I want us to build a lower-body exoskeleton for hikers and for people who climb stairs all day with a load. It has powered hips and knees and is worn at the waist, thighs and shins. Nothing goes at the ankle or under the foot, so people keep their own boots. Every powered joint should give 6 Nm in the push of each stride, still at 450 degrees a second, and 16 Nm in short bursts. Hips need to swing from 25 degrees back to 105 forward, and knees from straight to 110, but a knee must never be driven past straight. When the battery is flat the wearer has to walk home in it, so the legs must swing freely. I also want a stop within reach of either hand that cuts the power even if the software has hung.

One size should fit waists of 900 to 1,150 mm and hip-to-knee lengths of 390 to 440 mm, set by hand without tools. Keep each joint's drive under 50 mm thick or people will knock their arms on it. All up, with battery, I'm asking for 3.0 kg. It gets rained on, so IP54. The battery comes off, is 21.6 V nominal to suit our service bench, holds at least 50 Wh, stays under the 100 Wh airline limit and charges from USB-C.

We'd make 5,000 a year, and I need parts and labour under $700 each. You know our trade: metal and plastic sports gear, with a sewing room. We have no carbon lay-up, and there's no budget for fitting parts by hand.

---

**What the legs ask for**

The hard numbers are 16 Nm in bursts, 6 Nm at 450°/s, 50 mm of thickness and 3.0 kg. Free swing with a flat battery rules out a brake and any reducer that can't be driven backwards.

I first consider putting all the motors at the waist and pulling the knees by cable. On a drum of 38 mm radius, 16 Nm means 420 N in a cable that must also cross free hinges and a thigh of variable length. So each joint gets its own drive.

**A drive under 50 mm**

A single planetary stage of 4.33:1 on a 1.15 Nm motor gives less than 5 Nm. A 50:1 strain-wave reducer gives plenty, but the wearer would feel the rotor's inertia seven times as strongly as at 19:1. I settle on two planetary stages, each with an 18-tooth sun, 21-tooth planets and the same fixed 60-tooth ring: (1 + 60/18)² = 18.8.

- Hip: 1.15 × 18.8 × 0.88 = 19 Nm peak, and 0.45 Nm rated gives 7.4 Nm.
- Knee: 1.1 Nm gives 18 Nm peak, and 0.4 Nm rated gives 6.6 Nm.
- Speed: 95 rpm/V × 21.6 V / 18.8 = 109 rpm, or about 650°/s without load.

Stacked behind the motor, the first stage would add at least 7 mm to a 45 mm drive and break the limit. So the first stage goes inside the stator's 42 mm bore, with an outer rotor round it, and the second sits just beyond the stator, in the same ring. Module 0.6 makes the ring's pitch circle 36 mm, which fits.

At 19 Nm each second-stage planet pin carries 19 / (3 × 0.0117) = 540 N. The first stage sees less than a quarter of that, so its teeth are 4 mm wide and the second's 7 mm. The second planets run on needle cages, the first on sintered bushes.

The price decides that all four drives share one gear set and one driver board. That makes 20,000 gear sets a year, enough to pay for hobbing the wheels and broaching the ring. It also decides that torque is worked out from motor current, with no torque sensor. Motor, rotor hub, drum, shield, cap and cover differ between hip and knee.

Two 35 × 44 × 5 bearings carry the output. The cap must clamp their inner rings, so the carrier stops 0.2 mm short of it. The six M3 screws pull across that gap and may only be tightened to 0.4 Nm. The torque goes through two 3 mm dowels at 14 mm radius: 680 N each, 96 MPa in shear.

A block cast on each drum meets ribs in the cap. The hip stops at −35° and 125°, the knee at 2° and 130°. I allow each of the two cast faces 0.2 mm of scatter, and estimate that they give 0.1 mm at 18 Nm. At 25 mm radius that makes 1.15°, by which a stop at 0° could let the knee past straight.

**Frame, hinges and thigh**

Carbon shells would be lightest, but we can't lay them up and I don't expect $700 to cover buying them in. Hip frames, caps, slides and struts are A380 die castings. A die can't form a closed hollow arm, so frame and strut are cast open, and a moulded PA6-GF30 cover is bonded on. Cast and moulded walls get draft, and the seats for bearings, gears, seals and pins are machined.

Behind the waist the two sides slide in a 20 × 1 mm tube, 20 mm each, and cam levers lock them. When the hips push opposite ways the tube is twisted by 19 Nm. The plain walls of this tube and of the 18 mm tubes inside it see less than 50 MPa, but at the edges of the cable hole and key slots I estimate 390 to 510 MPa, still to be tested. Aluminium 6061 would yield there, so these tubes are titanium grade 5, which yields at about 830 MPa. Fatigue at those edges must be worked out before release.

Thighs swing outward as well as forward. One fore-and-aft pin under the hip would let the strut tilt but not shift. Two pins 31 mm apart let it also move out by 31 × (sin 60° − sin 20°) = 16 mm, to suit the thigh. A third pin under the knee lets the shank splay 15° each way. The pins are 6 mm hardened stainless in plastic bushes.

The strut is 62 mm wide and slides over a blade that ends 200 mm below its hinge pin, with about 100 mm still inside at the longest setting. A spring-loaded tooth drops into one of nine notches, 10 mm apart. The knee lies 68 mm behind the strut's line, which the hip lug's 10° forward rake nearly cancels, so it stands within 12 mm of the hip's plumb line.

At the shortest setting the cuff is 256 mm from the hip axis, so 19 Nm is a push of 74 N on the thigh. A rolled 2.5 mm 7075 plate spreads it, on three M4 screws straight into the casting. At 2 mm it would see up to 420 MPa, and only 335 keeps 1.5 against yield; at 2.5 mm it sees 420 × (2 / 2.5)² = 270 MPa.

The belt, cuffs and straps are die-cut foam, cloth and webbing for our own sewing room. Buckles, bearings, motors, cells and O-rings are bought.

**Power and cables**

Six 18650 cells in series give 21.6 V × 2.8 Ah = 60 Wh, and 35 A against 32 A for four drives at peak. The pack snaps onto a box behind the waist and has its own USB-C charger.

A cable runs through the rear tubes to each hip. A clock spring under the hip cap takes the knee's supply past the hip axis; a short loop crosses the two free hinges, then runs inside the thigh. The knee's motor and board sit on the thigh side, so no wire crosses the knee.

A button on the front of each hip drum works a timer on the main board. A knock may cut the help too, and mustn't drop it all at once on the stairs, so on any press the controller eases the torque off within 0.25 s. At 0.3 s the timer opens the power switch by itself, whatever the controller does. That switch blocks both ways, so a leg that swings at less than about 780°/s doesn't charge the pack and drag.

**Putting it together**

Each drive is built in from the drum's open inner end: output set, then ring gear with stator, then the cap from outside, first stage, rotor, shield, board and cover. The knee is closed only after the cable is laid through the thigh. The box base and belt go on the rear tube, the side frames slide in, both harnesses are plugged in, and then the lid goes on. Cuffs, shanks and battery come last.

For service, the cover is prised off its snaps to bare the board, which is to be tested, and the trim peels off the cap's screws. Reaching the cable inside the thigh means breaking a glue joint. I accept that because the bonded cover closes the strut against twist.

**Check against the brief**

- Burst torque, 16 Nm: met by calculation, 18 Nm at the knee.
- Stride torque, 6 Nm: not shown yet. The knee's 6.6 Nm rests on an assumed efficiency of 88%, and its seal drags 0.15 Nm, so the torque must be measured. Held without pause it would make the drum too warm to wear; a thermistor limits that. Heat is to be tested.
- Speed, 450°/s at 6 Nm: estimated at 540°/s on 21.6 V, to be tested, also on a nearly flat pack.
- Travel: hip met, −30° to 120° against −25° to 105°. Knee missed by 3° at the straight end: it's driven from 3° to 125°, since its stop stands short of straight. That stays open: will the buyer take it, or must the stop's faces be machined so that it can stand nearer to straight?
- Knee never past straight: calculated for a steady 18 Nm only. If the control fails, the hard stop still holds the knee at least 2 − 1.15 = 0.85° short of straight. How far block and ribs give in a blow at full speed, and whether they hold, must be worked out before release and then tested.
- Free swing when flat: to be tested. Hip seals alone drag about 0.23 Nm.
- Stop: met. It's within reach of either hand, and a short press cuts the power after 0.3 s even if the software hangs. Whether the easing is gentle enough on the stairs is to be tested.
- Hip to knee, 390 to 440 mm: met, 380 to 458 mm.
- Waist, 900 to 1,150 mm: estimated at 900 to 1,190 mm, to be tested on people. Waist and thighs are both set without tools.
- Drive thickness, 50 mm: met, 45.2 mm over the trim ring.
- Mass, 3.0 kg: missed. I estimate 3.45 kg, the price of metal castings in place of carbon. Will the buyer take that and the thicker castings below, or pay more than $700 for carbon? Whether carbon would save the whole 0.45 kg must be worked out first.
- IP54: to be tested. Caps, covers and box have rubber seals, and cables pass through grommets.
- Battery: met, 60 Wh against 50 to 100, 21.6 V, removable, USB-C.
- Own boots: met, nothing lies lower than the calf pad, about 290 mm below the knee axis.
- Cost, $700: not costed. The shared gear set, castings and current-based torque serve it, but parts must be quoted and labour timed before release.
- No fitting by hand: seats are machined to size, but the tolerances through a whole drive are still to be added up.

Two margins are too thin. At peak load I estimate 130 MPa in the hip frame and 143 MPa in the strut, against a yield of 160. Those two and the cuff's plate go on the test rig first. Before that the two castings must be thickened to keep 1.5 against yield, 107 MPa, since a break on the stairs can throw the wearer; that adds weight. Where each stress peaks has to be worked out first, and how the slide makes room for a thicker strut wall.

**Castings still to be redrawn**

The model that follows doesn't have the thicker castings yet. They hold up its release, and so does the buyer's answer on mass, since carbon would replace them.

design.py (build123d, millimetres) builds the pieces and their assembly, and ends with product, the parts list, where each made piece names the folder of its shop programs. Its other words: bodies: what moves as one, the first standing still; joins: how the copies of a body hold; joints: a tree, each at 0 in the pose drawn; stops: copies that meet at the end of a range; couples: gears, screws, belts and cables; springs: their two ends; cables: drawn only; order: each copy with the way it comes from, and how far; show: about six seconds of the product at work; stands: false if it is held, hung or bolted down; bends: pressed aside as the other moves; yearly: how many are made in a year; spec: the ratings, loads, sizes and flows of such a product; drives: what moves each axis; tolerances: datums, sizes and fits that matter, by piece. Part 1 of 4:

FILE: design.py
"""Powered hip and knee exoskeleton: four planetary drives, a waist frame, telescoping thigh struts and shank arms."""
import math
from functools import cache

from build123d import *

# Leg pieces are drawn for the left leg: X down the limb, Y backward, Z outward. The right leg's are mirrored in Y.

# ---- skeleton
HIP_X, HIP_Z = 180, 484  # inner face of a hip drive; height of the hip axis over the lowest strap
LINK = 31  # between the two pins under the hip
KNEE_AT = (316, 68, -13)  # inner face of the knee drive, from the lower pin
RAKE, KNEE_ZERO = 10, 8  # when the wearer stands, the hip lug points this far forward and the knee lug this far back
HIP_RANGE, KNEE_RANGE = (-30, 120), (3, 125)
HIP_STOPS, KNEE_STOPS = (-35, 125), (2, 130)  # scatter and give take up to 1.15 degrees, and the knee must never pass straight
LINK_RANGE, SPLAY_RANGE = (20, 60), (-15, 15)  # the link stands at 35, and swings 15 in and 25 out
THIGH_RANGE, THIGH_STEP = (-20, 60), 10
POSE = {1: dict(hip=-13, link=35, offset=34, knee=67, splay=2), -1: dict(hip=61, link=43, offset=44, knee=77, splay=-9)}

# ---- drive: heights along its axis, from the face of the inner cover
DRIVE_H = 45
BOARD_Z, BOARD_T, BOARD_D, BOARD_PCD, BOARD_HOLE = 3.8, 1, 60, 50, 2.2  # its parts and plugs face the cover
BOARD_SCREW, BOARD_BACK, BRIDGE_AT, HEAT_PAD = (2, 4), BOARD_Z + BOARD_T, (-7.5, -13), (10, 0.6)
SHIELD_Z, SHIELD_T, SHIELD_GAP, SHIELD_LAND, SHIELD_TOP = 5.3, 1, 0.4, (9.6, 14), 23.4  # between rotor and board; its lands are pressed into the drum
DUCTS, DUCT_RIB = {0: 22, 131: 9, 229: 9}, 1.4  # the leads' ways past the rotor: angle from the neck, width
RIM_Z = 7  # the drum's open end
MAGNET_Z, SHAFT_Z, WEB_Z, WEB_T = 5.3, 7.8, 8.4, 1.3  # face of the sensor magnet; end of the rotor shaft; web of the rotor hub
PLATE_Z, RING_Z, TEETH_Z = 11.4, 12.9, 15.4  # rotor bearing; start of the ring gear, and of its teeth
STAGE_Z, STAGE_W = (15.7, 22.8), (4, 7)  # planets of the two stages
CARRIER_Z, CARRIER_T = 20, 2.5
THRUST_WASHER, PLANET_SHIM = (12.4, 32, 0.2), (4.1, 10, 0.2)  # bore, outside, thickness
STATOR_TOP, STATOR_BORE, AIR_GAP, MAGNET_T, IRON_T = 22.6, 42, 0.4, 1.3, 1
FLANGE_Z, WALL_Z, DECK_Z = 25, 27.5, 29.5  # ring gear's flange; the two faces of the drum's front wall
OUTPUT_Z, BEARING_Z, HUB_Z, NOSE_Z = 30.1, 30.8, 40.8, 42
OUTPUT_BEARING, ROTOR_BEARING, TAIL_BEARING = (35, 44, 5), (8, 16, 4), (4, 9, 4)  # bore, outside, width
MODULE, SUN, PLANET, RING, BACKLASH = 0.6, 18, 21, 60, 0.04
ORBIT = MODULE * (SUN + PLANET) / 2
STAGE_RATIO = 1 + RING / SUN
PLANET_PIN, PLANET_BORE = 4, (8, 7)  # a sintered bush in the first stage, a needle cage in the second
RING_PCD, RING_FLANGE_D, RING_LUG, PLATE_D = 56, 61, 5.4, 38.4
RING_SCREW, RING_HOLE = (2, 4, 3.8, 0.9), (2.2, 3.9)  # M2 x 4 and its head; its hole and countersink
OUTPUT_PCD, PILOT_D, DOWEL, DOWEL_POSITION = 28, 20, 3, 0.02
SCREW_ANGLES, DOWEL_ANGLES, PLANET_ANGLES, BOARD_ANGLES = range(30, 360, 60), (60, 180), (0, 120, 240), (60, 180, 300)
STOP_RIB, STOP_BRACE, STOP_FOOT = 3, 22, DECK_Z + 0.8
READER_R, READER_D, CODE_Z = 33.2, 4, 31.4  # joint encoder
SEAL_Z, FACE_SEAL, SEAL_GROOVE = 43.28, (44, 1.5), 2.5  # the ring under the cap is squeezed 15% between two milled faces
SPIGOT_PLAY, COVER_CORD, CORD_ROOM = 0.15, 1, (0.76, 1.5)  # the cover's O-ring is squeezed 24%, in a room so deep and long
SNAP_ANGLES, SNAP_Z, SNAP_POCKET, SNAP_BARB = (60, 180, 300), (15.4, 17.4), (25, 0.45), 0.4  # from the neck; the pockets' heights, diameter and depth
INLET_Z, INLET_TILT = 15.2, 18  # where the harness enters a drum
DRUM_WALL, CAP_WALL, LID_WALL, LID_COVE, DRAFT = 1.7, 1.4, 1, 1.5, 1.5
SHUT_OFF = 3  # least lean of an edge along which the halves of a tool shut on each other
LID_PLATE, LID_LEDGE, SPIGOT_WALL = (65, 0.8), 2.2, 0.95  # the metal disc in an inner cover, which takes a knock without reaching the board, and the ledge that it is bonded on
TRIM_D, DISC_D, TRIM_T, CROWN_R = 41, 37.4, 1.2, 24.5  # accent ring, the disc inside it, the cap's flat
GATE_DIMPLE, RING_GATE_X = (2.4, 0.6), 19.3  # in the cap, for the stubs of the gates under disc and ring: diameter, depth
# radius, seam under the cap, step in the drum, parting of the die, lug, way to the neck, middle of the lug's travel, half the travel, stator, stop block (radii, top, half angle)
HIP = dict(r=43.5, seam=29.5, step=28, part=14, lug=52, neck=150, middle=-RAKE - sum(HIP_STOPS) / 2, swing=(HIP_STOPS[1] - HIP_STOPS[0]) / 2, stator=(68, 8),
           cone=[(43.2, 34), (37, 39.8)], inside=[(41.85, 33.4), (36.25, 38.65)], block=(35.5, 40.6, 33.4, 6))
KNEE = dict(r=38.5, seam=27, step=27, part=RIM_Z, lug=55, neck=222, middle=KNEE_ZERO + sum(KNEE_STOPS) / 2, swing=(KNEE_STOPS[1] - KNEE_STOPS[0]) / 2, stator=(60, 10),
            cone=[(38.2, 34.5)], inside=[(36.85, 33.8)], block=(23.4, 31.1, 36, 15))
SIZES = {"hip": HIP, "knee": KNEE}
SEAM_GAP = 0.5
RIM_SEAL = (0.85, 0.3)  # the lip seal in the hip's seam: thickness, and how far the cap's rim bends it
FLEX, FLEX_AT, FLEX_HOLE = (7, 0.6), (28.9, 185), 6  # the three tapes' width and thickness; radius and angle at which their leads pass the hip drum's wall
CASSETTE, CASSETTE_WALL, CASSETTE_HORN = (24.3, 31.9, 38), 0.5, (36.3, 10)  # the clock spring's housing: radii and top; reach and width of the horn that anchors the loop
COIL_L, COIL_TURNS = 615, 4  # from stop to stop the tapes make 3.3 to 3.7 turns, and stay off hub and wall
POST_R, POST_ANGLES = 32.5, {"hip": (48, 72, 144, 216, 288, 312), "knee": range(0, 360, 72)}  # the encoder ring's posts pass the stop block by 0.8 or more
BUTTON, BUTTON_ANGLE, BUTTON_Z = (28, 8, 2.4), -79, 19
SWITCH, SWITCH_STEM, DOME_PITCH, KEY_PLAY = (24, 5.4, 0.7), (4.6, 1.6), 8.5, 0.4  # a strip of three domes and a lamp under the button, which goes down this far before it meets them
LOOP_ANGLE, LOOP_Z, LOOP_D, GROMMET_D, GROMMET_L = 60, 34.8, 4.2, 5.6, 3.4  # where the cable loop leaves the hip cap

# ---- hinges
BARREL_R, FORK_W, KNUCKLE_W, PIN_D, PIN_BORE = 6, 46, 31, 6, 4
BUSH = (6.04, 8, 6, 12, 1)  # bore as pressed in, outside, length, flange, its thickness
FORK_GAP, FLOOR, HORN = KNUCKLE_W + 2 * BUSH[4] + 0.4, 6.3, 8  # a knuckle has 0.4 of end play, and its horns meet the floor of its fork
PIN_HEAD, CLIP_GROOVE, CLIP_T, PIN_GRIP = (9, 1.5), 5, 0.7, FORK_W + 0.2
TONGUE, TONGUE_PEGS, TONGUE_PEG, ARM_SCREW_Z = (34, 5), [(15, 0), (27, 0)], 7, -2.2  # of the shank knuckle: the shells' pegs meet in it, and a screw through each holds the two shells shut
TONGUE_HOLES = TONGUE_PEGS + [(23, y) for y in (-9, 9)]  # two more for lightness

# ---- sculpted links. Rows: front edge x, y; rear edge x, y; height of the outer shell; depth of the inner one
FRAME_WALL, FRAME_RIM, FRAME_BEND = 1.3, 2.2, (HIP["part"], 27, 50, 42)  # parting: height, where it starts to turn inward, radius, angle
TUBE_AT, SOCKET_Z, SOCKET_DEPTH = (-120, 136), -98, 18  # socket for the rear tube
FRAME_ROWS = [(-12, -34, 6, 36, 15, 6.5), (-34, -21, -14, 43, 15, 6.5), (-50, -3, -36, 50, 15, 6), (-72, 11, -58, 53, 15, 5.6), (-94, 21, -77, 56, 12.5, 5.6),
              (-113, 38, -90, 64, 11.5, 5.6), (-126, 66, -98, 80, 11.5, 5.6), (-133, 98, -103, 102, 11.5, 5.6), (-134, 122, -106, 122, 11.5, 5.6), (-134, 136, -106, 136, 11, 3.5),
              (-132, 143, -108, 143, 10, 3.5), (-128, 148, -112, 148, 7, 3), (-123, 150, -117, 150, 3, 2)]
FRAME_RIBS, RIB_T = [(-64, 52), (-100, 28), (-91, 62), (-124, 66), (-102, 88), (-131, 100), (-106, 114)], (1.5, 1.9, 2.6, 2.8, 2.8, 2.4)  # a full-depth truss against twist; the harness lies in the cover
FRAME_ROOT = (0, 0, 0, 0.1, 0.3, 0.4, 0.6, 0.8, 1.3, 1.5, 1, 0)  # row by row, the wall grows by this toward the socket, and the rims by twice this
BRACKET_SCREWS = [(-56, 20), (-56, 34)]
BOSS_RIB, BOSS_RIB_ANGLES = (30, 1), ((-20, 230), (-10,))  # reach, thickness at the tip; they tie both bracket bosses to the drum, and the front one to the rim
STRUT_WALL, SLIDE_PLAY, SLIDE_WALL, COVER_WALL = 1.3, 0.3, 1.3, 1.15
STRUT_Z = KNEE_AT[2] + RIM_Z  # parting of strut, slide and cover
STRUT_BEND = (STRUT_Z, 500, 50, 45)
FRONT, REAR, STRUT_H, COVER_H, MOUTH = -29, 33, 14, 4.5, 38
STRUT_ROWS = [(30, FRONT, 30, REAR, STRUT_H, COVER_H), (120, FRONT, 120, REAR, STRUT_H, COVER_H), (222, FRONT, 222, REAR, STRUT_H, COVER_H), (246, -20, 240, 39, 15, COVER_H),
              (275, 1, 258, 51, 17.5, COVER_H), (305, 24, 277, 68, 19.6, COVER_H), (330, 42, 296, 88, 19.6, COVER_H)]
COLLAR, MOUTH_FLARE = (8, 1.8), (0.3, 54)  # a cast bridge closes the mouth round the slide: length, thickness; the lead-in, and where it ends
SKIRT, SKIRT_ENDS, COVER_RIM = (1.25, 2.5, 0.2), (221, 203), 3.4  # the cover is bonded between two skirts: thickness, depth, how far they stand out
BULKHEAD_X, BULKHEAD_T = 225, 2  # it leads the cuff's twist into the closed section
GATE_X = 201  # the strut is gated between its two ears, on a land that is flush with the rear skirt
WINDOW = [(MOUTH - 10, -24), (MOUTH, -24), (54, 8), (56, 24, 5), (MOUTH - 10, 24)]  # the mouth slants back across the strut's outer wall
CREASE = [(55, 7.4), (190, 23.2), (190, 24.6), (55.2, 8.8)]  # a bead runs on from it
FIN = [(205, 30), (214, 68), (240, 80), (290, 84), (290, 60), (250, 30)]
FIN_SLOT = (234, 58, 24, 4, 35)  # x, y, length, width, angle
FIN_T, SLIDE_L, SLIDE_RIB, PEG_D = 1.2, 200, 2, 8
SLIDE_SPAR, SPAR_T, SLIDE_HOLES = (-22, 8, 176), 1.6, [(128, 24), (156, 24), (184, 24)]  # y, from, to; x, diameter
SLIDE_WEB, WEB_LAND = (22, 107, 4.5, 0.5), 28.7  # a channel bonded into the slide closes its section where it stands free: from, to, flanges, thickness
CUFF_SCREW_AT, CUFF_EAR, CUFF_BOSS = [(20, 17), (10, -30), (-20, -24)], 8, 10.6  # round the cuff and along it, from its strap; the stiffener is screwed straight onto three cast bosses
LATCH_Z, LATCH_PIVOT, TOOTH_X, TOOTH = STRUT_Z + 2, (82, -32.5), 56, (3, 4)
LATCH_FREE, LATCH_SWING = 5.3, 7.5  # the tooth, 2.3 mm deep, has left its notch and rides on the slide; the lever meets the strut, with the tooth 1 mm clear
LATCH_PAD, LATCH_SCREW_X, LATCH_SCREW_PITCH, LATCH_W, LATCH_FACE = (MOUTH, 47, -36), 42.5, 8, 14, -44
ARM_WALL, ARM_RIM, ARM_BEND = 1.4, 2.4, (0, 24, 35, 62)
ARM_MOUTH, ARM_END_H = 6.5, 3.8
ARM_LAND = 0.6  # where the seam between the shells is steep, it runs out level for this far, so that no rim ends in a feather edge
ARM_ROWS = [(0, -22, 0, 22, 5.6, 5.6), (26, -22, 24, 22, 5.6, 5.6), (58, -13, 48, 26, 5.6, 5.6), (96, 7, 80, 38, 5.4, 5.4), (140, 31, 118, 53, 5.2, 5.2),
            (182, 50, 156, 62, 4.8, 4.8), (206, 64, 176, 69, ARM_END_H, ARM_END_H), (211, 75, 183, 76, ARM_END_H, ARM_END_H), (208, 80, 187, 80, ARM_END_H, ARM_END_H), (201, 83, 194, 83, 2, 2)]
CALF_PIVOT = (196, 74)  # x and y of the pivot screw on the arm's parting

# ---- cloth. A hoop has flats joined by round corners: their number, length, the corners' radius, the taper
BELT_H, BELT_BACK, BELT_TAPER, BELT_T = 90, 116, 6, 4
BELT_FLATS, BELT_RADII = (58, 42), (102, 101)  # half the back, the side; rear and front corners
BELT_GAP = 33  # each half of the belt ends this far from the middle, on hook-and-loop tape between lumbar pad and plate, and is drawn out with its side frame
BELT_ROWS = [(BELT_GAP, -45, 45), (110, -54, 54), (190, -68, 54), (236, -72, 57), (264, -58, 59), (300, -42, 50), (361, -42, 35), (409, -43, 24), (428, -43, 20)]  # distance, lower and upper edge
BINDING, WEB_T_STRAP, WEBBING, CLOTH_T, SHELL_T = 6, 0.8, 38, 0.5, 0.3
TAILS = dict(waist=140, cuff=70, shin=60, sewn=22)  # spare webbing beyond each buckle's bar; the belt's is tucked in behind its pad
WING, SASH = (250, 409), [(288, 41, 45), (306, 8, 42), (339, -36, -8), (360, -36, -33)]
HEM = (5, 52)  # along the front edge of a wing
CUFF_HEM, CUFF_HEM_S = (3, 88), -165  # across the cuff's front pad, behind the clasp
BUCKLE, BUCKLE_BAR, LOOP_R = (64, 45, 8), 3, 1.6
CUFF_HOOP, CUFF_T, CUFF_AT, CUFF_LEAN, CUFF_BAND = (8, 20, 50, -8), 4, (198, 20), 14, 25
STIFFENER_T, CUFF_Z, PLATE_T = 2.5, -11.3, 2  # the cuff's stiffener, and its outer face; the plates at calf and back
STIFFENER, STIFFENER_R = [(0, -35, 13), (10, -36, 15), (20, -35, 23), (25, -33, 22), (35, -25, 13), (46, -13, 9)], 13  # a wide flat, and arms that bend round the thigh
STITCH_D, SLEEVE_NUT = 2, (6, 15, 0.8)
RIVET, RIVET_HOLE, RIVET_AT = (3, 8, 5, 0.5), 3.1, (-5.5, 5.5)  # shank, head, rolled end, their thickness; two hold the strap to the stiffener
CUFF_FRONT = [(-182, -28, 52), (-150, -38, 62), (-118, -44, 62), (-75, -50, 52), (-30, -57, 50), (30, -57, 48)]
CUFF_REAR = [(31, -57, 48), (90, -46, 58), (150, -10, 90), (205, 0, 110), (250, -20, 76), (286, -24, 42)]
CUFF_SLING = [(40, -62, 10), (120, -78, 14), (200, -82, 14), (262, -76, 6), (300, -36, 10)]
TAIL_ROOT = (216, 62)
TAIL = [(-10, -6), (-12, 34), (30, 76), (76, 112), (122, 160), (128, 118), (88, 72), (38, 40), (12, -6)]
SHIN_HOOP, CALF_T = (4, 20, 39, 0), 4
CALF_PAD, CALF_PLATE = (-46, 112, 84), (-40, 100, 48)  # from, to, height
CALF_VENTS = [(-24, 0, 16), (46, 0, 20), (76, 0, 24)]
GRIP_S, PULL_TAB = 48, (26, 14, 24)  # the strap's grip; the tab that lifts a thigh clasp off its catch: length, width, slope
FOLD_SLOPE, FOLD_RUN, NIP = 35, (3, 9), 0.15  # a strap runs straight up to its bar, and comes back down onto itself; a second bar presses the tail this far

# ---- rear member, controller and battery
REAR_TUBE, FRAME_TUBE = (20, 1, 148), (18, 1, 70)  # outside, wall, length
LOCK_X, LOCK, LOCK_TRAVEL, LOCK_SLIT = 68, (24.6, 12), 20, 1.5  # the collar's diameter and width; each side draws out this far
LOCK_EARS, LOCK_BOLT_R, KEY = (20.5, 7.5), 15.2, (4, 6, 2.5)  # the ears' reach and half width; the key screw's thread, length and dog
BOX_W, BOX_TOP, BOX_BOTTOM, BOX_R, BOX_WALL, LID_H = 122, 23, -65, 10, 1.2, 13
GASKET_T, GASKET_ROOM, SADDLE_X = 1.8, 1.5, 42  # the gasket, square in section and 30 Shore, is squeezed 17%: about 25 N on each screw
BOX_SCREWS = [(x, y) for x in (-53, 53) for y in (BOX_TOP - 7.5, -15.5, BOX_BOTTOM + 8)]  # two pairs straddle the tube
MAIN_BOARD, MAIN_Y, MAIN_Z, MAIN_HOLES = (92, 44), -38, -7, [(x, y) for x in (-42, 42) for y in (-18, 18)]
SOUNDER_AT, VENT_HOLE, VENT = (-33.2, 13.4), 3, (8, 0.3)  # on the board; the hole over it in the lid, and the membrane that keeps water out
LUMBAR_SCREWS = [(x, y) for x in (-25, 25) for y in (-50, -24)]
CELL, CELL_BAY, CELL_PITCH, CELL_COUNT = (18.5, 65), 18.76, 18.8, 6
PACK, PACK_WALL, PACK_Y = (118, 80, 10.8), 1, (BOX_TOP + BOX_BOTTOM) / 2  # width, height, depth of a half
BOX_COVE, PACK_COVE = 0.6, 0.4  # at the roots of ribs and bosses
CELL_Y, CONTACT_Y, CONTACT = 4.5, -33.5, (20, 6)
HOOK_W, HOOK_T, HOOK_GAP, HOOK_FOOT, BARB = 16, 1.8, 3.5, 2, 0.8
DOCK_FLANGE, DOCK_SEAL, DOCK_GAP = (25, 9, 0.8), (23, 8, 1.5), 1.8  # the plug's flange lies on the lid; the foam on it is squeezed by a third under the pack
BLADE_XS, BLADE_SLIT = range(-8, 9, 4), (3.6, 1)
CHARGER, CHARGER_X, PORT, PORT_X = (32, 7, 6.8), 28, (9, 3.3), 20  # the charger's USB-C socket faces the dock, so the pack is charged off the wearer
GAUGE = (36, 7, 0.6)  # four lamps and a key on the pack's back


# ---------------------------------------------------------------- shapes that several pieces use
def polar(r, angle):
    return r * math.cos(math.radians(angle)), r * math.sin(math.radians(angle))


def slant(angle):
    return math.tan(math.radians(angle))


def outline(points, plane=Plane.XY, radius=0):
    """A closed outline; a third number on a point, or radius, rounds that corner."""
    with BuildSketch(plane) as sketch:
        area = sum(a[0] * b[1] - a[1] * b[0] for a, b in zip(points, [*points[1:], points[0]]))
        Polygon(*[p[:2] for p in (points if area > 0 else points[::-1])], align=None)
        for x, y, r in [(*p, radius)[:3] for p in points]:
            if r:
                fillet(sketch.vertices().sort_by_distance((x, y, 0))[0], r)
    return sketch.sketch


def turned(profile):
    """The solid of a half section (radius, z)."""
    with BuildPart() as part:
        revolve(outline(profile, Plane.XZ), Axis.Z)
    return part.part


def tube_profile(bore, outside, z0, z1, edge=0.0):
    r, big = bore / 2, outside / 2
    inner = [(r + edge, z1), (r, z1 - edge), (r, z0 + edge), (r + edge, z0)] if edge and bore else [(r, z1), (r, z0)]
    return ([(big - edge, z0), (big, z0 + edge), (big, z1 - edge), (big - edge, z1)] if edge else [(big, z0), (big, z1)]) + inner


def peg(x, y, d, z0, z1, draft=DRAFT):
    """A round boss or pin, d across at z0, that narrows toward z1."""
    return Pos(x, y) * turned([(0, z0), (d / 2, z0), (d / 2 - abs(z1 - z0) * slant(draft), z1), (0, z1)])


def pad(x, y, length, width, z0, z1, radius=0.0, draft=DRAFT):
    """A block, length x width at z0, that narrows toward z1."""
    with BuildPart() as part:
        for z, less in ((z0, 0), (z1, abs(z1 - z0) * slant(draft))):
            with BuildSketch(Plane.XY.offset(z)):
                with Locations((x, y)):
                    RectangleRounded(length - 2 * less, width - 2 * less, max(radius - less, 0.2)) if radius else Rectangle(length - 2 * less, width - 2 * less)
        loft(ruled=True)
    return part.part


def add_coved(builder, shapes, radius):
    """Adds ribs or bosses, and rounds their roots."""
    body = builder.part
    add(shapes)
    fillet(new_edges(body, *shapes, combined=builder.part), radius)


def rod(at, along, d, length):
    return Solid.make_cylinder(d / 2, length, Plane(at, z_dir=along))


def blend(rows, x):
    """The row at x, on curves that pass through the given rows and never overshoot them."""
    rates = [[(v - u) / (b[0] - a[0]) for u, v in zip(a, b)] for a, b in zip(rows, rows[1:])]
    slopes = [rates[0], *([2 * p * q / (p + q) if p * q > 0 else 0 for p, q in zip(a, b)] for a, b in zip(rates, rates[1:])), rates[-1]]
    k = max([0, *(i for i in range(len(rows) - 1) if rows[i][0] <= x)])
    h = rows[k + 1][0] - rows[k][0]
    t = (x - rows[k][0]) / h
    return [(1 + 2 * t) * (1 - t) ** 2 * a + t * (1 - t) ** 2 * h * p + t * t * (3 - 2 * t) * b + t * t * (t - 1) * h * q for a, b, p, q in zip(rows[k], rows[k + 1], slopes[k], slopes[k + 1])][1:]


def level(bend, y, lift=0.0):
    """Height of a parting that runs flat, turns inward round an arc and runs on straight; lift is measured square to it."""
    z, start, radius, angle = bend
    reach, rise = polar(radius + lift, 90 - angle)
    if y - start > reach:
        return z - radius + rise - (y - start - reach) * slant(angle)
    return z - radius + math.sqrt((radius + lift) ** 2 - max(y - start, 0) ** 2)


def under(bend, lift=0.0):
    """All that lies on the inner side of such a parting."""
    at = lambda y: (y, level(bend, y, lift))
    turn = bend[1] + polar(bend[2] + lift, 90 - bend[3])[0]
    with BuildPart() as part:
        with BuildSketch(Plane.YZ):
            with BuildLine():
                ThreePointArc(at(bend[1]), at((bend[1] + turn) / 2), at(turn))
                Polyline(at(turn), at(turn + 200), (-300, at(turn + 200)[1]), at(-300), at(bend[1]))
            make_face()
        extrude(amount=500, both=True)
    return part.part


def skin(rows, bend, side, full, wall=0.0, rim=None, count=28):
    """The smooth body through rows on one side of the parting, which it passes by 1 mm. full: 2 gives an ellipse, 4 a fuller section. With wall: the room inside it."""
    run = [0.0]
    for a, b in zip(rows, rows[1:]):
        run.append(run[-1] + max(math.dist((*a[k:k + 2], level(bend, a[k + 1])), (*b[k:k + 2], level(bend, b[k + 1]))) for k in (0, 2)))
    table, sections = [(s, *row) for s, row in zip(run, rows)], []
    unit = [(c / (m := (abs(c) ** full + abs(s) ** full) ** (1 / full)), s / m) for c, s in (polar(1, 15 * k) for k in range(13))]
    for k in range(count + 1):
        row, ahead = blend(table, run[-1] * k / count), blend(table, run[-1] * k / count + 0.1)
        a, b = Vector(*row[:2]), Vector(*row[2:4])
        across = (b - a).normalized()
        lean = [max(abs(across.cross((Vector(*ahead[i:i + 2]) - p).normalized()).Z), 0.7) for i, p in ((0, a), (2, b))]
        inset = [min((wall if rim is None else rim) / v, (b - a).length / 2 - 1) for v in lean]
        a, b, high = a + across * inset[0], b - across * inset[1], max(row[4 if side > 0 else 5] - wall, 0.5) + 1

        def point(u, v):
            p = (a + b) / 2 + across * u * ((b - a).length / 2 - slant(2 * DRAFT) * v * high)
            return Vector(p.X, p.Y, level(bend, p.Y, side * (v * high - 1)))

        ways = [(point(u, 0.01) - point(u, 0)) * (27 * u) for u in (1, -1)]
        crown = Edge.make_spline([point(*p) for p in unit], ways, parameters=list(range(13)), scale=False)
        sections.append(Wire([crown, Edge.make_spline([point(u / 3, 0) for u in range(-3, 4)], parameters=list(range(7)))]))
    return Solid.make_loft(sections)


def mirrored(shape):
    with BuildPart() as part:
        add(mirror(shape, Plane.XZ, mode=Mode.PRIVATE))
    return part.part


# ---- cloth lies on a path of steps (length, fan, roll): X runs along it, Y across and Z away from the wearer
def walk(path, s):
    """The place at distance s along a path; a negative s goes the other way round."""
    at, way, left = Location(), math.copysign(1, s), abs(s)
    for k, (length, fan, roll) in enumerate(path):
        part = way * (left if k == len(path) - 1 else min(left, length)) / length
        radius = length / math.radians(roll or fan or 1)
        if roll:
            at *= Pos(0, 0, -radius) * Rot(0, roll * part, 0) * Pos(0, 0, radius)
        else:
            at *= Pos(0, radius) * Rot(0, 0, fan * part) * Pos(0, -radius) if fan else Pos(length * part, 0)
        left -= length
        if left <= 0:
            break
    return at


def corner(count, taper):
    """Fan of a flat and roll of a corner that close a hoop of count flats, which lean in by taper."""
    half, lean = math.pi / count, math.radians(taper)
    return 2 * math.degrees(math.atan(math.sin(lean) * math.tan(half))), 2 * math.degrees(math.asin(math.cos(lean) * math.sin(half)))


def hoop(count, flat, radius, taper):
    fan, roll = corner(count, taper)
    return [(flat / 2, fan / 2, 0), *[(radius * math.radians(roll), 0, roll), (flat, fan, 0)] * count]


def span(path):
    return sum(step[0] for step in path)


def looped(path, rise, tail):
    """A strap's path: at its end it folds round a buckle's bar, and runs back for tail, rise above itself."""
    back = [(length + math.radians(roll) * rise, fan, -roll) for length, fan, roll in path[::-1]]
    count = next(k for k in range(len(back)) if span(back[:k + 1]) >= tail)
    share = (tail - span(back[:count])) / back[count][0]
    return [*path, (math.pi * abs(rise) / 2, 0, math.copysign(180, -rise)), *back[:count], tuple(v * share for v in back[count])]


def short_of(path, length):
    """The path without so much of its last step."""
    return [*path[:-1], tuple(v * (1 - length / path[-1][0]) for v in path[-1])]


def fold(depth):
    """The steps round a bar and back down onto a strap whose outer face lies depth above the path. They end FOLD_RUN short of the bar."""
    radius, turn = depth + LOOP_R, math.radians(FOLD_SLOPE)
    slope = ((radius + 1) * math.cos(turn) + radius - 1 - 2 * depth - 0.1) / math.sin(turn)
    return [(radius * (math.pi + turn), 0, -180 - FOLD_SLOPE), (slope, 0, 0), (turn, 0, FOLD_SLOPE), (FOLD_RUN[1] - (radius + 1) * math.sin(turn) - slope * math.cos(turn), 0, 0)]


def clasped(half, lift):
    """A leg strap on half a hoop. Gives its path, the distance to its fold, and where its bar and the bar that nips its tail lie (x, z) from the middle of the last flat."""
    depth, (flat, fan, _) = lift + WEB_T_STRAP, half[-1]
    out = [*short_of(half[:-1], sum(FOLD_RUN) - 1), (FOLD_RUN[0], fan / 2, 0)]
    back = [(length + math.radians(roll) * (2 * depth + 0.1), fan, -roll) for length, fan, roll in out[::-1]]
    path, middle = [*out, (FOLD_RUN[1], 0, 0), *fold(depth), *back], walk(half, span(half) - flat / 2).inverse()
    bars = [(middle * walk(path, span(out) + x) * Pos(0, 0, depth + z)).position for x, z in ((FOLD_RUN[1], LOOP_R), (1, WEB_T_STRAP + LOOP_R - NIP))]
    return path, span(path[:len(out) + 2]), [(-p.X, p.Z) for p in bars]


def edges_of(path, rows, radius, count=6):
    """The stretches of a panel between its bends, each as a row of stations (distance, lower edge, upper edge). radius rounds the ends."""
    first, last = rows[0][0], rows[-1][0]
    marks = [way * span(path[:k + 1]) for k in range(len(path)) for way in (1, -1)] + [row[0] for row in rows] + [first + radius, last - radius]
    kept = [first]
    for s in sorted(s for s in marks if first < s < last - 0.2):
        kept += [s] * (s - kept[-1] > 0.2)
    stretches = []
    for a, b in zip(kept, [*kept[1:], last]):
        spots = [a + (b - a) * k / count for k in range(count + 1)]
        for end, way in ((first, 1), (last, -1)):
            if radius and abs((a + b) / 2 - end) < radius:
                p, q = (math.acos(1 - abs(s - end) / radius) for s in (a, b))
                spots = [end + way * radius * (1 - math.cos(p + (q - p) * k / count)) for k in range(count + 1)]
        cut = [radius - math.sqrt(max(radius ** 2 - max(radius - min(s - first, last - s), 0) ** 2, 0)) for s in spots]
        stretches.append([(s, blend(rows, s)[0] + c, blend(rows, s)[1] - c) for s, c in zip(spots, cut)])
    return stretches


def panel(path, rows, lift, thick, radius=0, holes=()):
    """A piece of cloth or sheet on a path, lift above it. holes: (distance, across, diameter)."""
    faces, ends = [], []
    for stretch in edges_of(path, rows, radius):
        rings = [[(walk(path, s) * Pos(0, y, z)).position for y, z in ((low, lift), (high, lift), (high, lift + thick), (low, lift + thick))] for s, low, high in stretch]
        rails = [Edge.make_spline([ring[k] for ring in rings], parameters=list(range(7))) for k in range(4)]
        faces += [Face.make_surface_from_curves(rails[k - 1], rails[k]) for k in range(4)]
        ends += [rings[0], rings[-1]]
    with BuildPart() as part:
        add(Solid(Shell(faces + [Face(Wire.make_polygon(ends[k])) for k in (0, -1)])))
        for s, y, d in holes:
            add(walk(path, s) * rod((0, y, lift - 1), (0, 0, 1), d, thick + 2), mode=Mode.SUBTRACT)
    return part.part


def strip(first, last, width, middle=0):
    return [(s, middle - width / 2, middle + width / 2) for s in (first, last)]


def both_ways(rows):
    return [(-s, low, high) for s, low, high in rows[:0:-1]] + rows


def other_side(rows):
    return [(-s, low, high) for s, low, high in rows[::-1]]


# ---------------------------------------------------------------- drums, caps and covers
STOCK = 0.4  # left on cast faces that are machined
NOSE_R, LIP_R, DECK_BORE = 23.7, 21, OUTPUT_BEARING[1] / 2


def pin_z(size):
    return SIZES[size]["seam"] + SEAM_GAP + BARREL_R


def stop_angle(size):
    return SIZES[size]["middle"] + 180


def reader_angle(size):
    return SIZES[size]["neck"] - 12


def drum_bore(size):
    return SIZES[size]["r"] - DRUM_WALL


def cheek(first, last, z0, z1, way):
    """A stop rib between two radii. Its face lies on the X axis, and its body on that side of it."""
    lean = abs(z0 - STOP_FOOT) * slant(1)
    return pad((first + last) / 2, way * STOP_RIB / 2, last - first, STOP_RIB + 2 * lean, z0, z1, 0, 1)


def stop_block(size):
    """Two cheeks and a web, cast on the drum's front wall."""
    first, last, top, half = SIZES[size]["block"]
    x, y = polar(last, half)
    return pad(x + 0.15, 0, 1.2, 2 * y - STOP_RIB - 1, DECK_Z - 0.5, top - 0.3, 0, 1) + [Rot(0, 0, way * half) * cheek(first, last, DECK_Z - 0.5, top, -way) for way in (1, -1)]


def drum_outside(size):
    j = SIZES[size]
    r = lambda z: j["r"] - abs(z - j["part"]) * slant(1)
    foot = [(r(z), z) for z in sorted({RIM_Z, j["part"]})]
    step = [(r(j["step"] - 0.5), j["step"] - 0.5), (r(j["step"]) - 0.5, j["step"]), (j["r"] - 2.2, j["step"]), (j["r"] - 2.3, DECK_Z)]
    return turned([(0, RIM_Z), *foot, *step, (NOSE_R + 0.4, DECK_Z, 0.6), (NOSE_R, NOSE_Z + STOCK), (0, NOSE_Z + STOCK)]) + Rot(0, 0, stop_angle(size)) * stop_block(size)


def drum_room(size):
    """The motor's room as cast, with a foot for each rib of the shield. The knee's corner is filled behind the step that its cap overlaps."""
    bore = drum_bore(size)
    corner = {"hip": [(bore - 0.45, WALL_Z - 1.6), (bore - 2.6, WALL_Z + 0.4), (RING_FLANGE_D / 2 + 1.1, WALL_Z + 0.4)], "knee": [(bore - 0.4, SHIELD_TOP + 0.4), (bore - 2.9, WALL_Z)]}[size]
    with BuildPart() as room:
        add(turned([(0, RIM_Z), (bore - 0.1, RIM_Z), *corner, (RING_FLANGE_D / 2 + 0.5, WALL_Z), (RING_FLANGE_D / 2 + 0.1, WALL_Z - STOCK),
                    (DECK_BORE - STOCK + 0.2, WALL_Z - STOCK), (DECK_BORE - STOCK - 0.2, HUB_Z - STOCK), (LIP_R, HUB_Z - STOCK), (LIP_R - 0.1, NOSE_Z + 1), (0, NOSE_Z + 1)]))
        for angle, width in DUCTS.items():
            half = math.degrees(math.asin((width + DUCT_RIB) / 2 / bore))
            add([Rot(0, 0, angle + way * half) * pad(bore - 1, 0, 3.4, 2.4, WALL_Z + 1, SHIELD_TOP, 0, 2) for way in (1, -1)], mode=Mode.SUBTRACT)
    return room.part


def cord_seat(size):
    return drum_bore(size) - SPIGOT_PLAY + CORD_ROOM[0]


def snap_centre(size):
    """How far from the axis the cutter of a snap pocket stands."""
    return drum_bore(size) + SNAP_POCKET[1] - SNAP_POCKET[0] / 2


def inlet(size):
    """The harness's grommet, in the cover's coordinates; Z points out of the drum."""
    return Pos(SIZES[size]["r"] + 0.5, 0, INLET_Z) * Rot(0, 90 - INLET_TILT, 0) * Pos(0, 0, 0.7)


def drum_cuts(size):
    """What is machined in a drum: the ring gear's face, the bearing seat (44 H6), the seats of both O-rings and of the shield, pockets for the cover's barbs, and holes for harness, screws, dowel and read head."""
    seat, neck = cord_seat(size), Rot(0, 0, SIZES[size]["neck"])
    cuts = [turned([(0, WALL_Z - 1), (RING_FLANGE_D / 2 + 0.5, WALL_Z - 1), (RING_FLANGE_D / 2 + 0.5, WALL_Z), (DECK_BORE + 0.3, WALL_Z), (DECK_BORE, WALL_Z + 0.3), (DECK_BORE, HUB_Z), (0, HUB_Z)])]
    cuts += [turned([(0, RIM_Z), (seat + 0.3, RIM_Z), (seat, RIM_Z + 0.3), (seat, RIM_Z + CORD_ROOM[1]), (0, RIM_Z + CORD_ROOM[1])]), neck * inlet(size) * rod((0, 0, 1), (0, 0, -1), GROMMET_D, 7)]
    cuts += [rod((0, 0, RIM_Z), (0, 0, 1), 2 * drum_bore(size), SHIELD_LAND[1] + 0.5 - RIM_Z), rod((0, 0, NOSE_Z), (0, 0, 1), 2 * NOSE_R + 2, 1)]
    cuts += [neck * rod((*polar(snap_centre(size), a), SNAP_Z[0]), (0, 0, 1), SNAP_POCKET[0], SNAP_Z[1] - SNAP_Z[0]) for a in SNAP_ANGLES]
    cuts += [Pos(*polar(RING_PCD / 2, stop_angle(size) + a)) * turned(countersunk(*RING_HOLE, DECK_Z, WALL_Z - 1)) for a in SCREW_ANGLES]
    return cuts + [rod((*polar(r, a), WALL_Z - 2.5), (0, 0, 1), d, 5) for r, a, d in ((RING_PCD / 2, stop_angle(size), DOWEL), (READER_R, reader_angle(size), READER_D))]


def countersunk(d, head, top, bottom):
    return [(0, top), (head / 2, top), (d / 2, top - (head - d) / 2), (d / 2, bottom), (0, bottom)]


def cast_gap(x, z, way):
    return pad(x + way * (10 - FLOOR + STOCK + 0.1), 0, 20, FORK_GAP - 2 * STOCK - 0.2, z + BARREL_R + 1, z - BARREL_R - 1, 3)


def fork(x, z, root, plan):
    """Two ears round a pin along Y at (x, z). root: the rest of the side view; plan: one half of the view from outside."""
    with BuildPart() as lug:
        with BuildSketch(Plane.XZ):
            add(outline([(x, z - BARREL_R), (x, z + BARREL_R), *root]))
            with Locations((x, z)):
                Circle(BARREL_R)
        extrude(amount=60, both=True)
        for height in (0, 2 * BARREL_R + 2):
            half = [(u, v - height * slant(DRAFT)) for u, v in plan]
            add(outline(half + [(u, -v) for u, v in half[::-1]], Plane.XY.offset(z - BARREL_R - 1 + height)))
        loft(ruled=True, mode=Mode.INTERSECT)
        way = math.copysign(1, x - root[0][0])
        add(cast_gap(x, z, way), mode=Mode.SUBTRACT)
    return lug.part


def fork_cuts(x, z, way):
    """The milled gap and the reamed hole for the pin."""
    return [pad(x + way * (10 - FLOOR), 0, 20, FORK_GAP, z - BARREL_R - 0.2, z + BARREL_R + 0.2, 0, 0), rod((x, -FORK_W, z), (0, 1, 0), PIN_D + 0.03, 2 * FORK_W)]


def rib_angle(size):
    return 180 - SIZES[size]["swing"] - SIZES[size]["block"][3]


def stop_rib(size, way):
    """The rib that the drum's block meets. At the hip it stands on wall and roof; at the knee it bridges the encoder ring, and has a brace behind it."""
    wall, last = SIZES[size]["r"], SIZES[size]["block"][1]
    if size == "hip":
        return cheek(POST_R, wall, DRIVE_H, CODE_Z + 0.3, -way) + cheek(READER_R + 1.4, wall, DRIVE_H, STOP_FOOT, -way)
    with BuildPart() as brace:
        add(pad(STOP_BRACE / 2, 0, STOP_BRACE, 2, DRIVE_H, STOP_FOOT, 0, 1))
        split(bisect_by=Plane((3, 0, STOP_FOOT), z_dir=(-1, 0, 1.5)))
    return cheek(NOSE_R + 1, last + 0.3, DRIVE_H, STOP_FOOT, -way) + cheek(last - 1, wall, DRIVE_H, CODE_Z + 0.3, -way) + Pos(RING_PCD / 2 + 1, -way * STOP_RIB / 2) * Rot(0, 0, -way * 110) * brace.part


@cache
def cap_casting(size):
    j, z = SIZES[size], pin_z(size)
    foot, floor = z - BARREL_R, j["lug"] - FLOOR
    touch = math.degrees(math.atan2(FORK_W / 2, floor) + math.acos(j["r"] / math.hypot(FORK_W / 2, floor))) - 9
    flare = polar(j["r"] - 0.6, touch)
    with BuildPart() as cap:
        add(turned([(0, foot), (j["r"], foot), *[(*p, 3) for p in j["cone"]], (CROWN_R, DRIVE_H, 2), (TRIM_D / 2 + 0.1, DRIVE_H), (TRIM_D / 2 + 0.05, DRIVE_H - TRIM_T), (0, DRIVE_H - TRIM_T)]))
        add(fork(j["lug"], z, [(floor, z + 5.75), (floor - 1.2, z + 5), (flare[0], foot + 3), (flare[0], foot)], [flare, (floor, FORK_W / 2), (j["lug"] + 8, FORK_W / 2)]))
        with BuildPart(mode=Mode.SUBTRACT):  # the room under the cap
            add(turned([(0, foot - 1), (j["r"] - CAP_WALL, foot - 1), *j["inside"], (NOSE_R + 1.2, SEAL_Z - 0.25), (22, SEAL_Z - 0.25), (21.9, NOSE_Z + 0.3), (20.4, NOSE_Z + 0.3),
                        (18.6, HUB_Z - STOCK), (PILOT_D / 2 + STOCK, HUB_Z - STOCK), (PILOT_D / 2 + STOCK - 0.1, HUB_Z - 1.8), (8.4, HUB_Z - 1.8), (8.1, NOSE_Z + 0.5), (0, NOSE_Z + 0.5)]))
            for way in (1, -1):
                add(Rot(0, 0, way * rib_angle(size)) * stop_rib(size, way), mode=Mode.SUBTRACT)
            reach = {"hip": 2.6, "knee": 4}[size]
            for angle in POST_ANGLES[size]:  # posts carry the encoder ring; at the hip the clock spring lies on their shoulders, with its horn between two of them
                add(Rot(0, 0, angle) * pad(POST_R + reach / 2 - (DRIVE_H - CODE_Z) * slant(DRAFT), 0, reach, 2.8, DRIVE_H, CODE_Z, 0.8), mode=Mode.SUBTRACT)
                if size == "hip":
                    add(Rot(0, 0, angle) * pad(POST_R - 2, 0, 5.6, 2, DRIVE_H, CASSETTE[2], 0.8), mode=Mode.SUBTRACT)
        (d, depth), seat = GATE_DIMPLE, DRIVE_H - TRIM_T
        add(peg(0, 0, d + 2 * CAP_WALL, NOSE_Z + 0.5, NOSE_Z + 0.5 - depth, 30))
        add([peg(x, 0, d, seat, seat - depth, 10) for x in (0, RING_GATE_X)], mode=Mode.SUBTRACT)
        if size == "knee":  # ribbed pockets behind the lug
            for y in (4.3 * (k - 4.5) for k in range(10)):
                start = math.sqrt((j["r"] + 0.5) ** 2 - (abs(y) - 1.5) ** 2)
                add(pad((start + floor - 2) / 2, y, floor - 2 - start, 3, foot - 0.5, foot + 6, 1, 3), mode=Mode.SUBTRACT)
    return cap.part


def cap(size):
    with BuildPart() as part:
        add(cap_casting(size))
        add(turned([(PILOT_D / 2 - 0.01, HUB_Z - 3), (PILOT_D, HUB_Z - 3), (PILOT_D, HUB_Z), (PILOT_D / 2 - 0.01, HUB_Z)]), mode=Mode.SUBTRACT)  # pilot 20 g6 and the face round it
        add(turned(tube_profile(FACE_SEAL[0], FACE_SEAL[0] + 2 * SEAL_GROOVE, NOSE_Z, SEAL_Z)), mode=Mode.SUBTRACT)
        add(fork_cuts(SIZES[size]["lug"], pin_z(size), 1), mode=Mode.SUBTRACT)
        add([Pos(*polar(OUTPUT_PCD / 2, a)) * turned(countersunk(3.4, 6.8, DRIVE_H - TRIM_T, HUB_Z - 1)) for a in SCREW_ANGLES], mode=Mode.SUBTRACT)
        add([rod((*polar(OUTPUT_PCD / 2, a), HUB_Z - 1), (0, 0, 1), DOWEL + 0.02, 5) for a in DOWEL_ANGLES], mode=Mode.SUBTRACT)
    return part.part


def hip_cap(side):
    with BuildPart() as part:
        add(cap("hip"))
        add(rod((*polar(HIP["r"] + 1, side * LOOP_ANGLE), LOOP_Z), (*polar(-1, side * LOOP_ANGLE), 0), GROMMET_D, HIP["r"] + 1 - CASSETTE_HORN[0]), mode=Mode.SUBTRACT)
    return part.part


def make_left_hip_cap():
    return hip_cap(1)


def make_right_hip_cap():
    return hip_cap(-1)


def make_knee_cap():
    return cap("knee")


def make_rim_seal():  # it drags 0.08 N m
    (thick, press), seat, tip, foot, top = RIM_SEAL, HIP["r"] - 2.25, HIP["r"] - 0.2, HIP["step"], HIP["seam"] + SEAM_GAP
    with BuildPart() as seal:
        revolve(outline([(seat, foot), (seat + thick, foot), (seat + thick, foot + 0.5), (tip, top - 0.2), (tip, top + press), (tip - 0.6, top + press), (seat, foot + 0.8)], Plane.XZ), Axis.Z)
    return seal.part


def make_accent_ring():
    with BuildPart() as ring:
        revolve(outline([(DISC_D / 2 + 0.05, 0), (TRIM_D / 2, 0), (TRIM_D / 2 - 0.05, TRIM_T + 0.2, 0.4), (DISC_D / 2 + 0.1, TRIM_T + 0.2, 0.4)], Plane.XZ), Axis.Z)
    return ring.part


def make_cap_disc():
    with BuildPart() as disc:
        revolve(outline([(0, 0), (DISC_D / 2, 0), (DISC_D / 2 - 0.05, TRIM_T, 0.3), (0, TRIM_T)], Plane.XZ), Axis.Z)
    return disc.part


BARB_Z = SNAP_Z[0] + 0.1  # the barb's crest


def snap_tab(size):
    """A tab on the cover's spigot. Its barb leads in at 25 degrees, and strains it by 1.4%"""
    seat, crest, top = drum_bore(size) - SPIGOT_PLAY, SNAP_POCKET[0] / 2 - SNAP_POCKET[1] + SNAP_BARB, SNAP_Z[1] - 0.2
    with BuildPart() as tab:
        add(Pos(snap_centre(size), 0) * turned([(0, BARB_Z), (crest, BARB_Z), (crest, BARB_Z + 0.2), (crest - 0.7, top), (0, top)]))
        add(rod((0, 0, RIM_Z + 2), (0, 0, 1), 2 * seat, top - RIM_Z - 2))
        add(pad(seat, 0, 8, 10.4, RIM_Z + 1, top + 1, 0, 3), mode=Mode.INTERSECT)
        add(turned([(0, RIM_Z + 2), (seat - SPIGOT_WALL - 0.05, RIM_Z + 2), (seat - SPIGOT_WALL + 0.03, top), (0, top)]), mode=Mode.SUBTRACT)
    return tab.part

def inner_cover(size):
    r, seat, edge, floor = SIZES[size]["r"] - 0.15, drum_bore(size) - SPIGOT_PLAY, LID_PLATE[0] / 2, LID_PLATE[1] + 0.05
    shoulder = {"hip": [(r - 9, 0), (r - 8, 0.7), (r - 4.5, 1.3, 3)], "knee": [(edge + 1.1, 0)]}[size]
    hollow = {"hip": [(r - 5, LID_WALL + 1.4), (r - 8, floor + LID_WALL)], "knee": [(edge + 1, floor + LID_WALL, LID_COVE)]}[size]
    with BuildPart() as cover:
        revolve(outline([(edge - LID_LEDGE, floor), (edge + 0.1, floor), (edge + 0.15, 0), *shoulder, (r - 0.1, 5, 2), (r, RIM_Z), (seat, RIM_Z), (seat, RIM_Z + 2), (seat - SPIGOT_WALL - 0.05, RIM_Z + 2),
                         (seat - SPIGOT_WALL - 0.1, 4.2, LID_COVE), *hollow, (edge - LID_LEDGE + 0.05, floor + LID_WALL)], Plane.XZ), Axis.Z)
        add([Rot(0, 0, a) * snap_tab(size) for a in SNAP_ANGLES])
    return cover.part


def make_cover_plate():
    with BuildPart() as plate:
        with BuildSketch():
            Circle(LID_PLATE[0] / 2)
        extrude(amount=LID_PLATE[1])
    return plate.part


def make_hip_cover():
    return inner_cover("hip")


def make_knee_cover():
    return inner_cover("knee")


def drum_side():
    """The hip drum's side, seen from the button: Z points out of it."""
    return Pos(0, 0, -HIP["r"]) * rod((0, -20, 0), (0, 1, 0), 2 * HIP["r"] - 0.3, 40)


def make_button():
    length, width, high = BUTTON
    with BuildPart() as key:
        with BuildSketch(Plane.XY.offset(-4)):
            SlotOverall(length, width)
        extrude(amount=8, taper=3)
        add(Pos(0, 0, high) * drum_side(), mode=Mode.INTERSECT)
        fillet(key.faces().sort_by(Axis.Z)[-1].edges(), 0.8)
        with BuildPart(mode=Mode.SUBTRACT):  # it stands on a thin skirt, with a plunger over each dome
            add(pad(0, 0, length - 2, width - 2, -4, high, (width - 2.2) / 2, 1.5))
            add(Pos(0, 0, high - 1) * drum_side(), mode=Mode.INTERSECT)
            add([peg(k * DOME_PITCH, 0, 3, high, -2) - Pos(0, 0, SWITCH[2] + KEY_PLAY) * drum_side() for k in (-1, 0, 1)], mode=Mode.SUBTRACT)
        add(drum_side(), mode=Mode.SUBTRACT)
    return key.part


# ---------------------------------------------------------------- hip frame: the drum, and an arm that sweeps up and round behind the waist
def socket(outside, z0):
    return peg(*TUBE_AT, outside, z0, SOCKET_Z, 1)


def frame_rib(a, b, thick):
    along = (Vector(b) - a).normalized()
    with BuildPart() as rib:
        for lift, half in ((-4, thick / 2 - 4 * slant(1)), (20, thick / 2 + 20 * slant(1))):
            corners = [Vector(p) + along * end + Vector(-along.Y, along.X) * half * way for p, end, way in ((a, -2, 1), (b, 2, 1), (b, 2, -1), (a, -2, -1))]
            ends = [level(FRAME_BEND, p[1]) + lift for p in (a, b, b, a)]
            add(Face(Wire.make_polygon([(p.X, p.Y, z) for p, z in zip(corners, ends)])))
        loft(ruled=True)
    return rib.part


def bracket_boss(at, angles):
    (reach, tip), root = BOSS_RIB, 35
    rib = pad(reach / 2, 0, reach, tip + 2 * (root - HIP["part"]) * slant(1), root, HIP["part"], 0, 1)
    with BuildPart() as boss:
        add(peg(*at, 8.6, root, HIP["part"]))
        add([Pos(*at) * Rot(0, 0, angle) * rib for angle in angles])
    return boss.part


@cache
def hip_frame_casting():
    inward, bore = under(FRAME_BEND), peg(*TUBE_AT, FRAME_TUBE[0] - 2 * STOCK + 0.3, SOCKET_Z, -30, 0.8)
    ring, head = socket(23.6, -30) - bore, pad(TUBE_AT[0], TUBE_AT[1] + 11, 60, 40, -30, SOCKET_Z, 0, 1) - bore
    rows = [(x0 + step.X, y0 + step.Y, x1 - step.X, y1 - step.Y, high - more, deep)
            for (x0, y0, x1, y1, high, deep), more in zip(FRAME_ROWS, FRAME_ROOT) for step in [Vector(x1 - x0, y1 - y0).normalized() * 2 * more]]
    haunch = turned([(0, 0), (HIP["r"] - 0.15, 0), (HIP["r"] + 0.3, HIP["step"] - 2.4), (HIP["r"] + 3.3, HIP["step"] + 0.6), (HIP["r"] + 3.5, 40), (0, 40)])  # it carries the arm's roof under the rim seal
    band = turned([(0, RIM_Z), (HIP["r"] - (HIP["part"] - RIM_Z) * slant(1), RIM_Z), (HIP["r"], HIP["part"] - 3), (HIP["r"], HIP["part"]), (0, HIP["part"])])
    room = skin(rows, FRAME_BEND, 1, 3.2, FRAME_WALL, FRAME_RIM) - [haunch, ring, head, *map(bracket_boss, BRACKET_SCREWS, BOSS_RIB_ANGLES)]
    for rib in zip(FRAME_RIBS, FRAME_RIBS[1:], RIB_T):
        room -= frame_rib(*rib)
    with BuildPart() as frame:
        add(skin(FRAME_ROWS, FRAME_BEND, 1, 3.2))
        add([inward, peg(0, 0, 2 * HIP["r"] + 1.2, HIP["step"] + 3, HIP["step"], 8)], mode=Mode.SUBTRACT)
        add(room.solids().sort_by(SortBy.VOLUME)[::-1].filter_by(lambda s: s.volume > 200), mode=Mode.SUBTRACT)
        add([drum_outside("hip"), ring & inward])
        add(band & pad(0, FRAME_BEND[1] + 20, 100, 40, 0, DECK_Z, 0, 0))  # the drum is straight only where the parting dips across it
        add(drum_room("hip"), mode=Mode.SUBTRACT)
    return frame.part


BRACKET_HOLE, SOCKET_PIN_Z, SOCKET_WAY = 9.5, SOCKET_Z + 8, (9, -54)  # depth; cross pin; diameter and height of the cable way into the socket


@cache
def make_left_hip_frame():
    with BuildPart() as frame:
        add(hip_frame_casting())
        add(drum_cuts("hip"), mode=Mode.SUBTRACT)
        add(rod((*TUBE_AT, SOCKET_Z), (0, 0, 1), FRAME_TUBE[0], SOCKET_DEPTH), mode=Mode.SUBTRACT)
        add(rod((TUBE_AT[0] - 15, TUBE_AT[1], SOCKET_PIN_Z), (1, 0, 0), 3.97, 30), mode=Mode.SUBTRACT)
        add(rod((TUBE_AT[0], TUBE_AT[1] - 15, SOCKET_WAY[1]), (0, 1, 0), SOCKET_WAY[0], 9), mode=Mode.SUBTRACT)
        add([rod((x, y, HIP["part"]), (0, 0, 1), 4, BRACKET_HOLE) for x, y in BRACKET_SCREWS], mode=Mode.SUBTRACT)
        add(rod((*polar(HIP["r"] + 1, BUTTON_ANGLE), BUTTON_Z), (*polar(-1, BUTTON_ANGLE), 0), SWITCH_STEM[0], 4.5), mode=Mode.SUBTRACT)  # for the switch's stem
        add(rod((*polar(*FLEX_AT), FLANGE_Z - 1), (0, 0, 1), FLEX_HOLE, 7), mode=Mode.SUBTRACT)  # for the clock spring's spigot
    return frame.part


def make_right_hip_frame():
    return mirrored(make_left_hip_frame())


BLOCK_AT, BLOCK = (BRACKET_SCREWS[0][0], sum(y for x, y in BRACKET_SCREWS) / 2), (14, 27)


def frame_cover_cuts():
    """Where the cover stops short of the drum and the socket, and its window for the belt bracket."""
    return [rod((0, 0, -10), (0, 0, 1), 2 * HIP["r"] + 0.3, 40), pad(TUBE_AT[0], TUBE_AT[1] + 6.5, 60, 40, -110, -30, 0, 0), pad(*BLOCK_AT, BLOCK[0] + 1.4, BLOCK[1] + 1.4, 0, 20, 4, 0)]


@cache
def make_left_frame_cover():
    with BuildPart() as cover:
        add(skin(FRAME_ROWS, FRAME_BEND, -1, 3))
        add(under(FRAME_BEND), mode=Mode.INTERSECT)
        add(skin(FRAME_ROWS, FRAME_BEND, -1, 3, COVER_WALL, FRAME_RIM), mode=Mode.SUBTRACT)
        add(frame_cover_cuts(), mode=Mode.SUBTRACT)
    return cover.part


def make_right_frame_cover():
    return mirrored(make_left_frame_cover())


# ---------------------------------------------------------------- hinges
def horns(swing):
    """Two corners on a knuckle at the origin, whose link runs along +X: each meets the fork's floor at one end of swing."""
    meet, flank = math.degrees(math.acos(FLOOR / HORN)), math.degrees(math.acos(BARREL_R / HORN))
    return [[(0, 0), polar(BARREL_R, a - flank), polar(HORN, a), polar(BARREL_R, a + flank)] for a in (180 - swing[1] - meet, 180 - swing[0] + meet)]


def link_section():
    with BuildSketch() as section:
        with Locations((LINK / 2, 0)):
            SlotCenterToCenter(LINK, 2 * BARREL_R)
        for points in horns(LINK_RANGE):
            add([outline(points), outline([(LINK - x, -y) for x, y in points])])
    return section.sketch


def knuckle_section():
    with BuildSketch() as section:
        Circle(BARREL_R)
        Rectangle(*TONGUE, align=(Align.MIN, Align.CENTER))
        add([outline(points) for points in horns(SPLAY_RANGE)])
    return section.sketch


def knuckle(section, pins):
    with BuildPart() as part:
        extrude(Plane.XZ * section, amount=KNUCKLE_W / 2, both=True)
        add([rod((x, -KNUCKLE_W, 0), (0, 1, 0), BUSH[1], 2 * KNUCKLE_W) for x in pins], mode=Mode.SUBTRACT)  # 8 H7 for the bushes
    return part.part


LINK_POCKET = (18, 27, 10.2, 3)  # in its inner face: length, width, depth, corners
LINK_BEVEL = 1.5  # along both edges of its outer face


def make_hip_link():
    with BuildPart() as link:
        add(knuckle(link_section(), (0, LINK)))
        add(pad(LINK / 2, 0, *LINK_POCKET[:2], -BARREL_R, LINK_POCKET[2] - BARREL_R, LINK_POCKET[3], 0), mode=Mode.SUBTRACT)
        for way in (1, -1):
            split(bisect_by=Plane((0, way * KNUCKLE_W / 2, BARREL_R - LINK_BEVEL), z_dir=(0, -way, -1)))
    return link.part


def make_shank_knuckle():
    with BuildPart() as part:
        add(knuckle(knuckle_section(), (0,)))
        add([rod((x, y, -TONGUE[1]), (0, 0, 1), TONGUE_PEG + 0.1, 2 * TONGUE[1]) for x, y in TONGUE_HOLES], mode=Mode.SUBTRACT)
    return part.part


PIN_R = PIN_D / 2 - 0.005  # 6 h7
PIN_PROFILE = [(0, PIN_HEAD[1]), (PIN_HEAD[0] / 2 - 0.4, PIN_HEAD[1]), (PIN_HEAD[0] / 2, PIN_HEAD[1] - 0.4), (PIN_HEAD[0] / 2, 0), (PIN_R, 0),
               (PIN_R, -PIN_GRIP), (CLIP_GROOVE / 2, -PIN_GRIP), (CLIP_GROOVE / 2, -PIN_GRIP - CLIP_T - 0.05), (PIN_R, -PIN_GRIP - CLIP_T - 0.05), (PIN_R, -PIN_GRIP - 1.8), (PIN_R - 0.5, -PIN_GRIP - 2.3), (0, -PIN_GRIP - 2.3)]


def make_hinge_pin():
    with BuildPart() as pin:
        revolve(outline(PIN_PROFILE, Plane.XZ), Axis.Z)
        Cylinder(PIN_BORE / 2, 3 * PIN_GRIP, mode=Mode.SUBTRACT)
    return pin.part


# ---------------------------------------------------------------- thigh: a slide that telescopes in the strut, which ends in the knee drum
INSET = STRUT_WALL + SLIDE_PLAY
PEG_X = SLIDE_L - SLIDE_RIB - THIGH_RANGE[1] - PEG_D / 2  # the cover's peg, which ends the slide's travel
SLIDE_STOP_X, WIRE_Y, ENTRY_AT, ENTRY_ANGLE = PEG_X - PEG_D / 2 + THIGH_RANGE[0], 20, (11.2, 26.5, -2.2), 138


def slide_body(wall):
    """The slide's blade, or the room in it: the strut's section, less the play."""
    section = skin(STRUT_ROWS[:2], STRUT_BEND, 1, 3.2, INSET + wall, count=1)
    with BuildPart() as body:
        extrude(section.faces().sort_by(Axis.X)[0].moved(Pos(-STRUT_ROWS[0][0], 0)), amount=SLIDE_L + 2, dir=(1, 0, 0))
        near, far = FLOOR + 2.5 * wall + 0.6, SLIDE_L - SLIDE_RIB * bool(wall)
        for z, less in ((STRUT_Z - 2, 0), (STRUT_Z + 14, 0.4)):
            add(outline([(near + less, -FORK_W / 2 + 1 + wall + less), (near + 9 + less, FRONT + less), (far - less, FRONT + less), (far - less, REAR - less), (near + 10 + less, REAR - less), (near + less, FORK_W / 2 - 1 - wall - less)], Plane.XY.offset(z)))
        loft(ruled=True, mode=Mode.INTERSECT)
    return body.part


SETTINGS = range(THIGH_RANGE[0], THIGH_RANGE[1] + 1, THIGH_STEP)


def slide_notches():
    """One for the latch at each setting, and the cable's way out"""
    return [*(pad(TOOTH_X + k, FRONT + 3, TOOTH[0] + 0.9, 6, STRUT_Z - 1, STRUT_Z + TOOTH[1] + 0.4, 0, 1) for k in SETTINGS), pad(SLIDE_L - 1, WIRE_Y, 6, LOOP_D + 1.8, STRUT_Z - 1, STRUT_Z + LOOP_D + 1.4, 0, 3)]


def behind(y, first, last, z0, z1, draft=1):
    """A block along the thigh that reaches back from y."""
    return pad((first + last) / 2, y + 10, last - first, 20, z0, z1, 0, draft)


def slide_spar(y, first, last):
    """A rib behind the notches that takes a sideways push at the knee."""
    with BuildPart() as spar:
        add(pad((first + last) / 2, y, last - first, SPAR_T + 0.6, STRUT_Z + 14, STRUT_Z - 3, 0, 1))
        split(bisect_by=Plane((last - 50, y, STRUT_Z), z_dir=(-1, 0, 6)))
    return spar.part


def slide_holes():
    """Cored for lightness, where the strut always hides them."""
    return [peg(x, -5, d, STRUT_Z + 6, STRUT_Z + 14, 3) for x, d in SLIDE_HOLES]
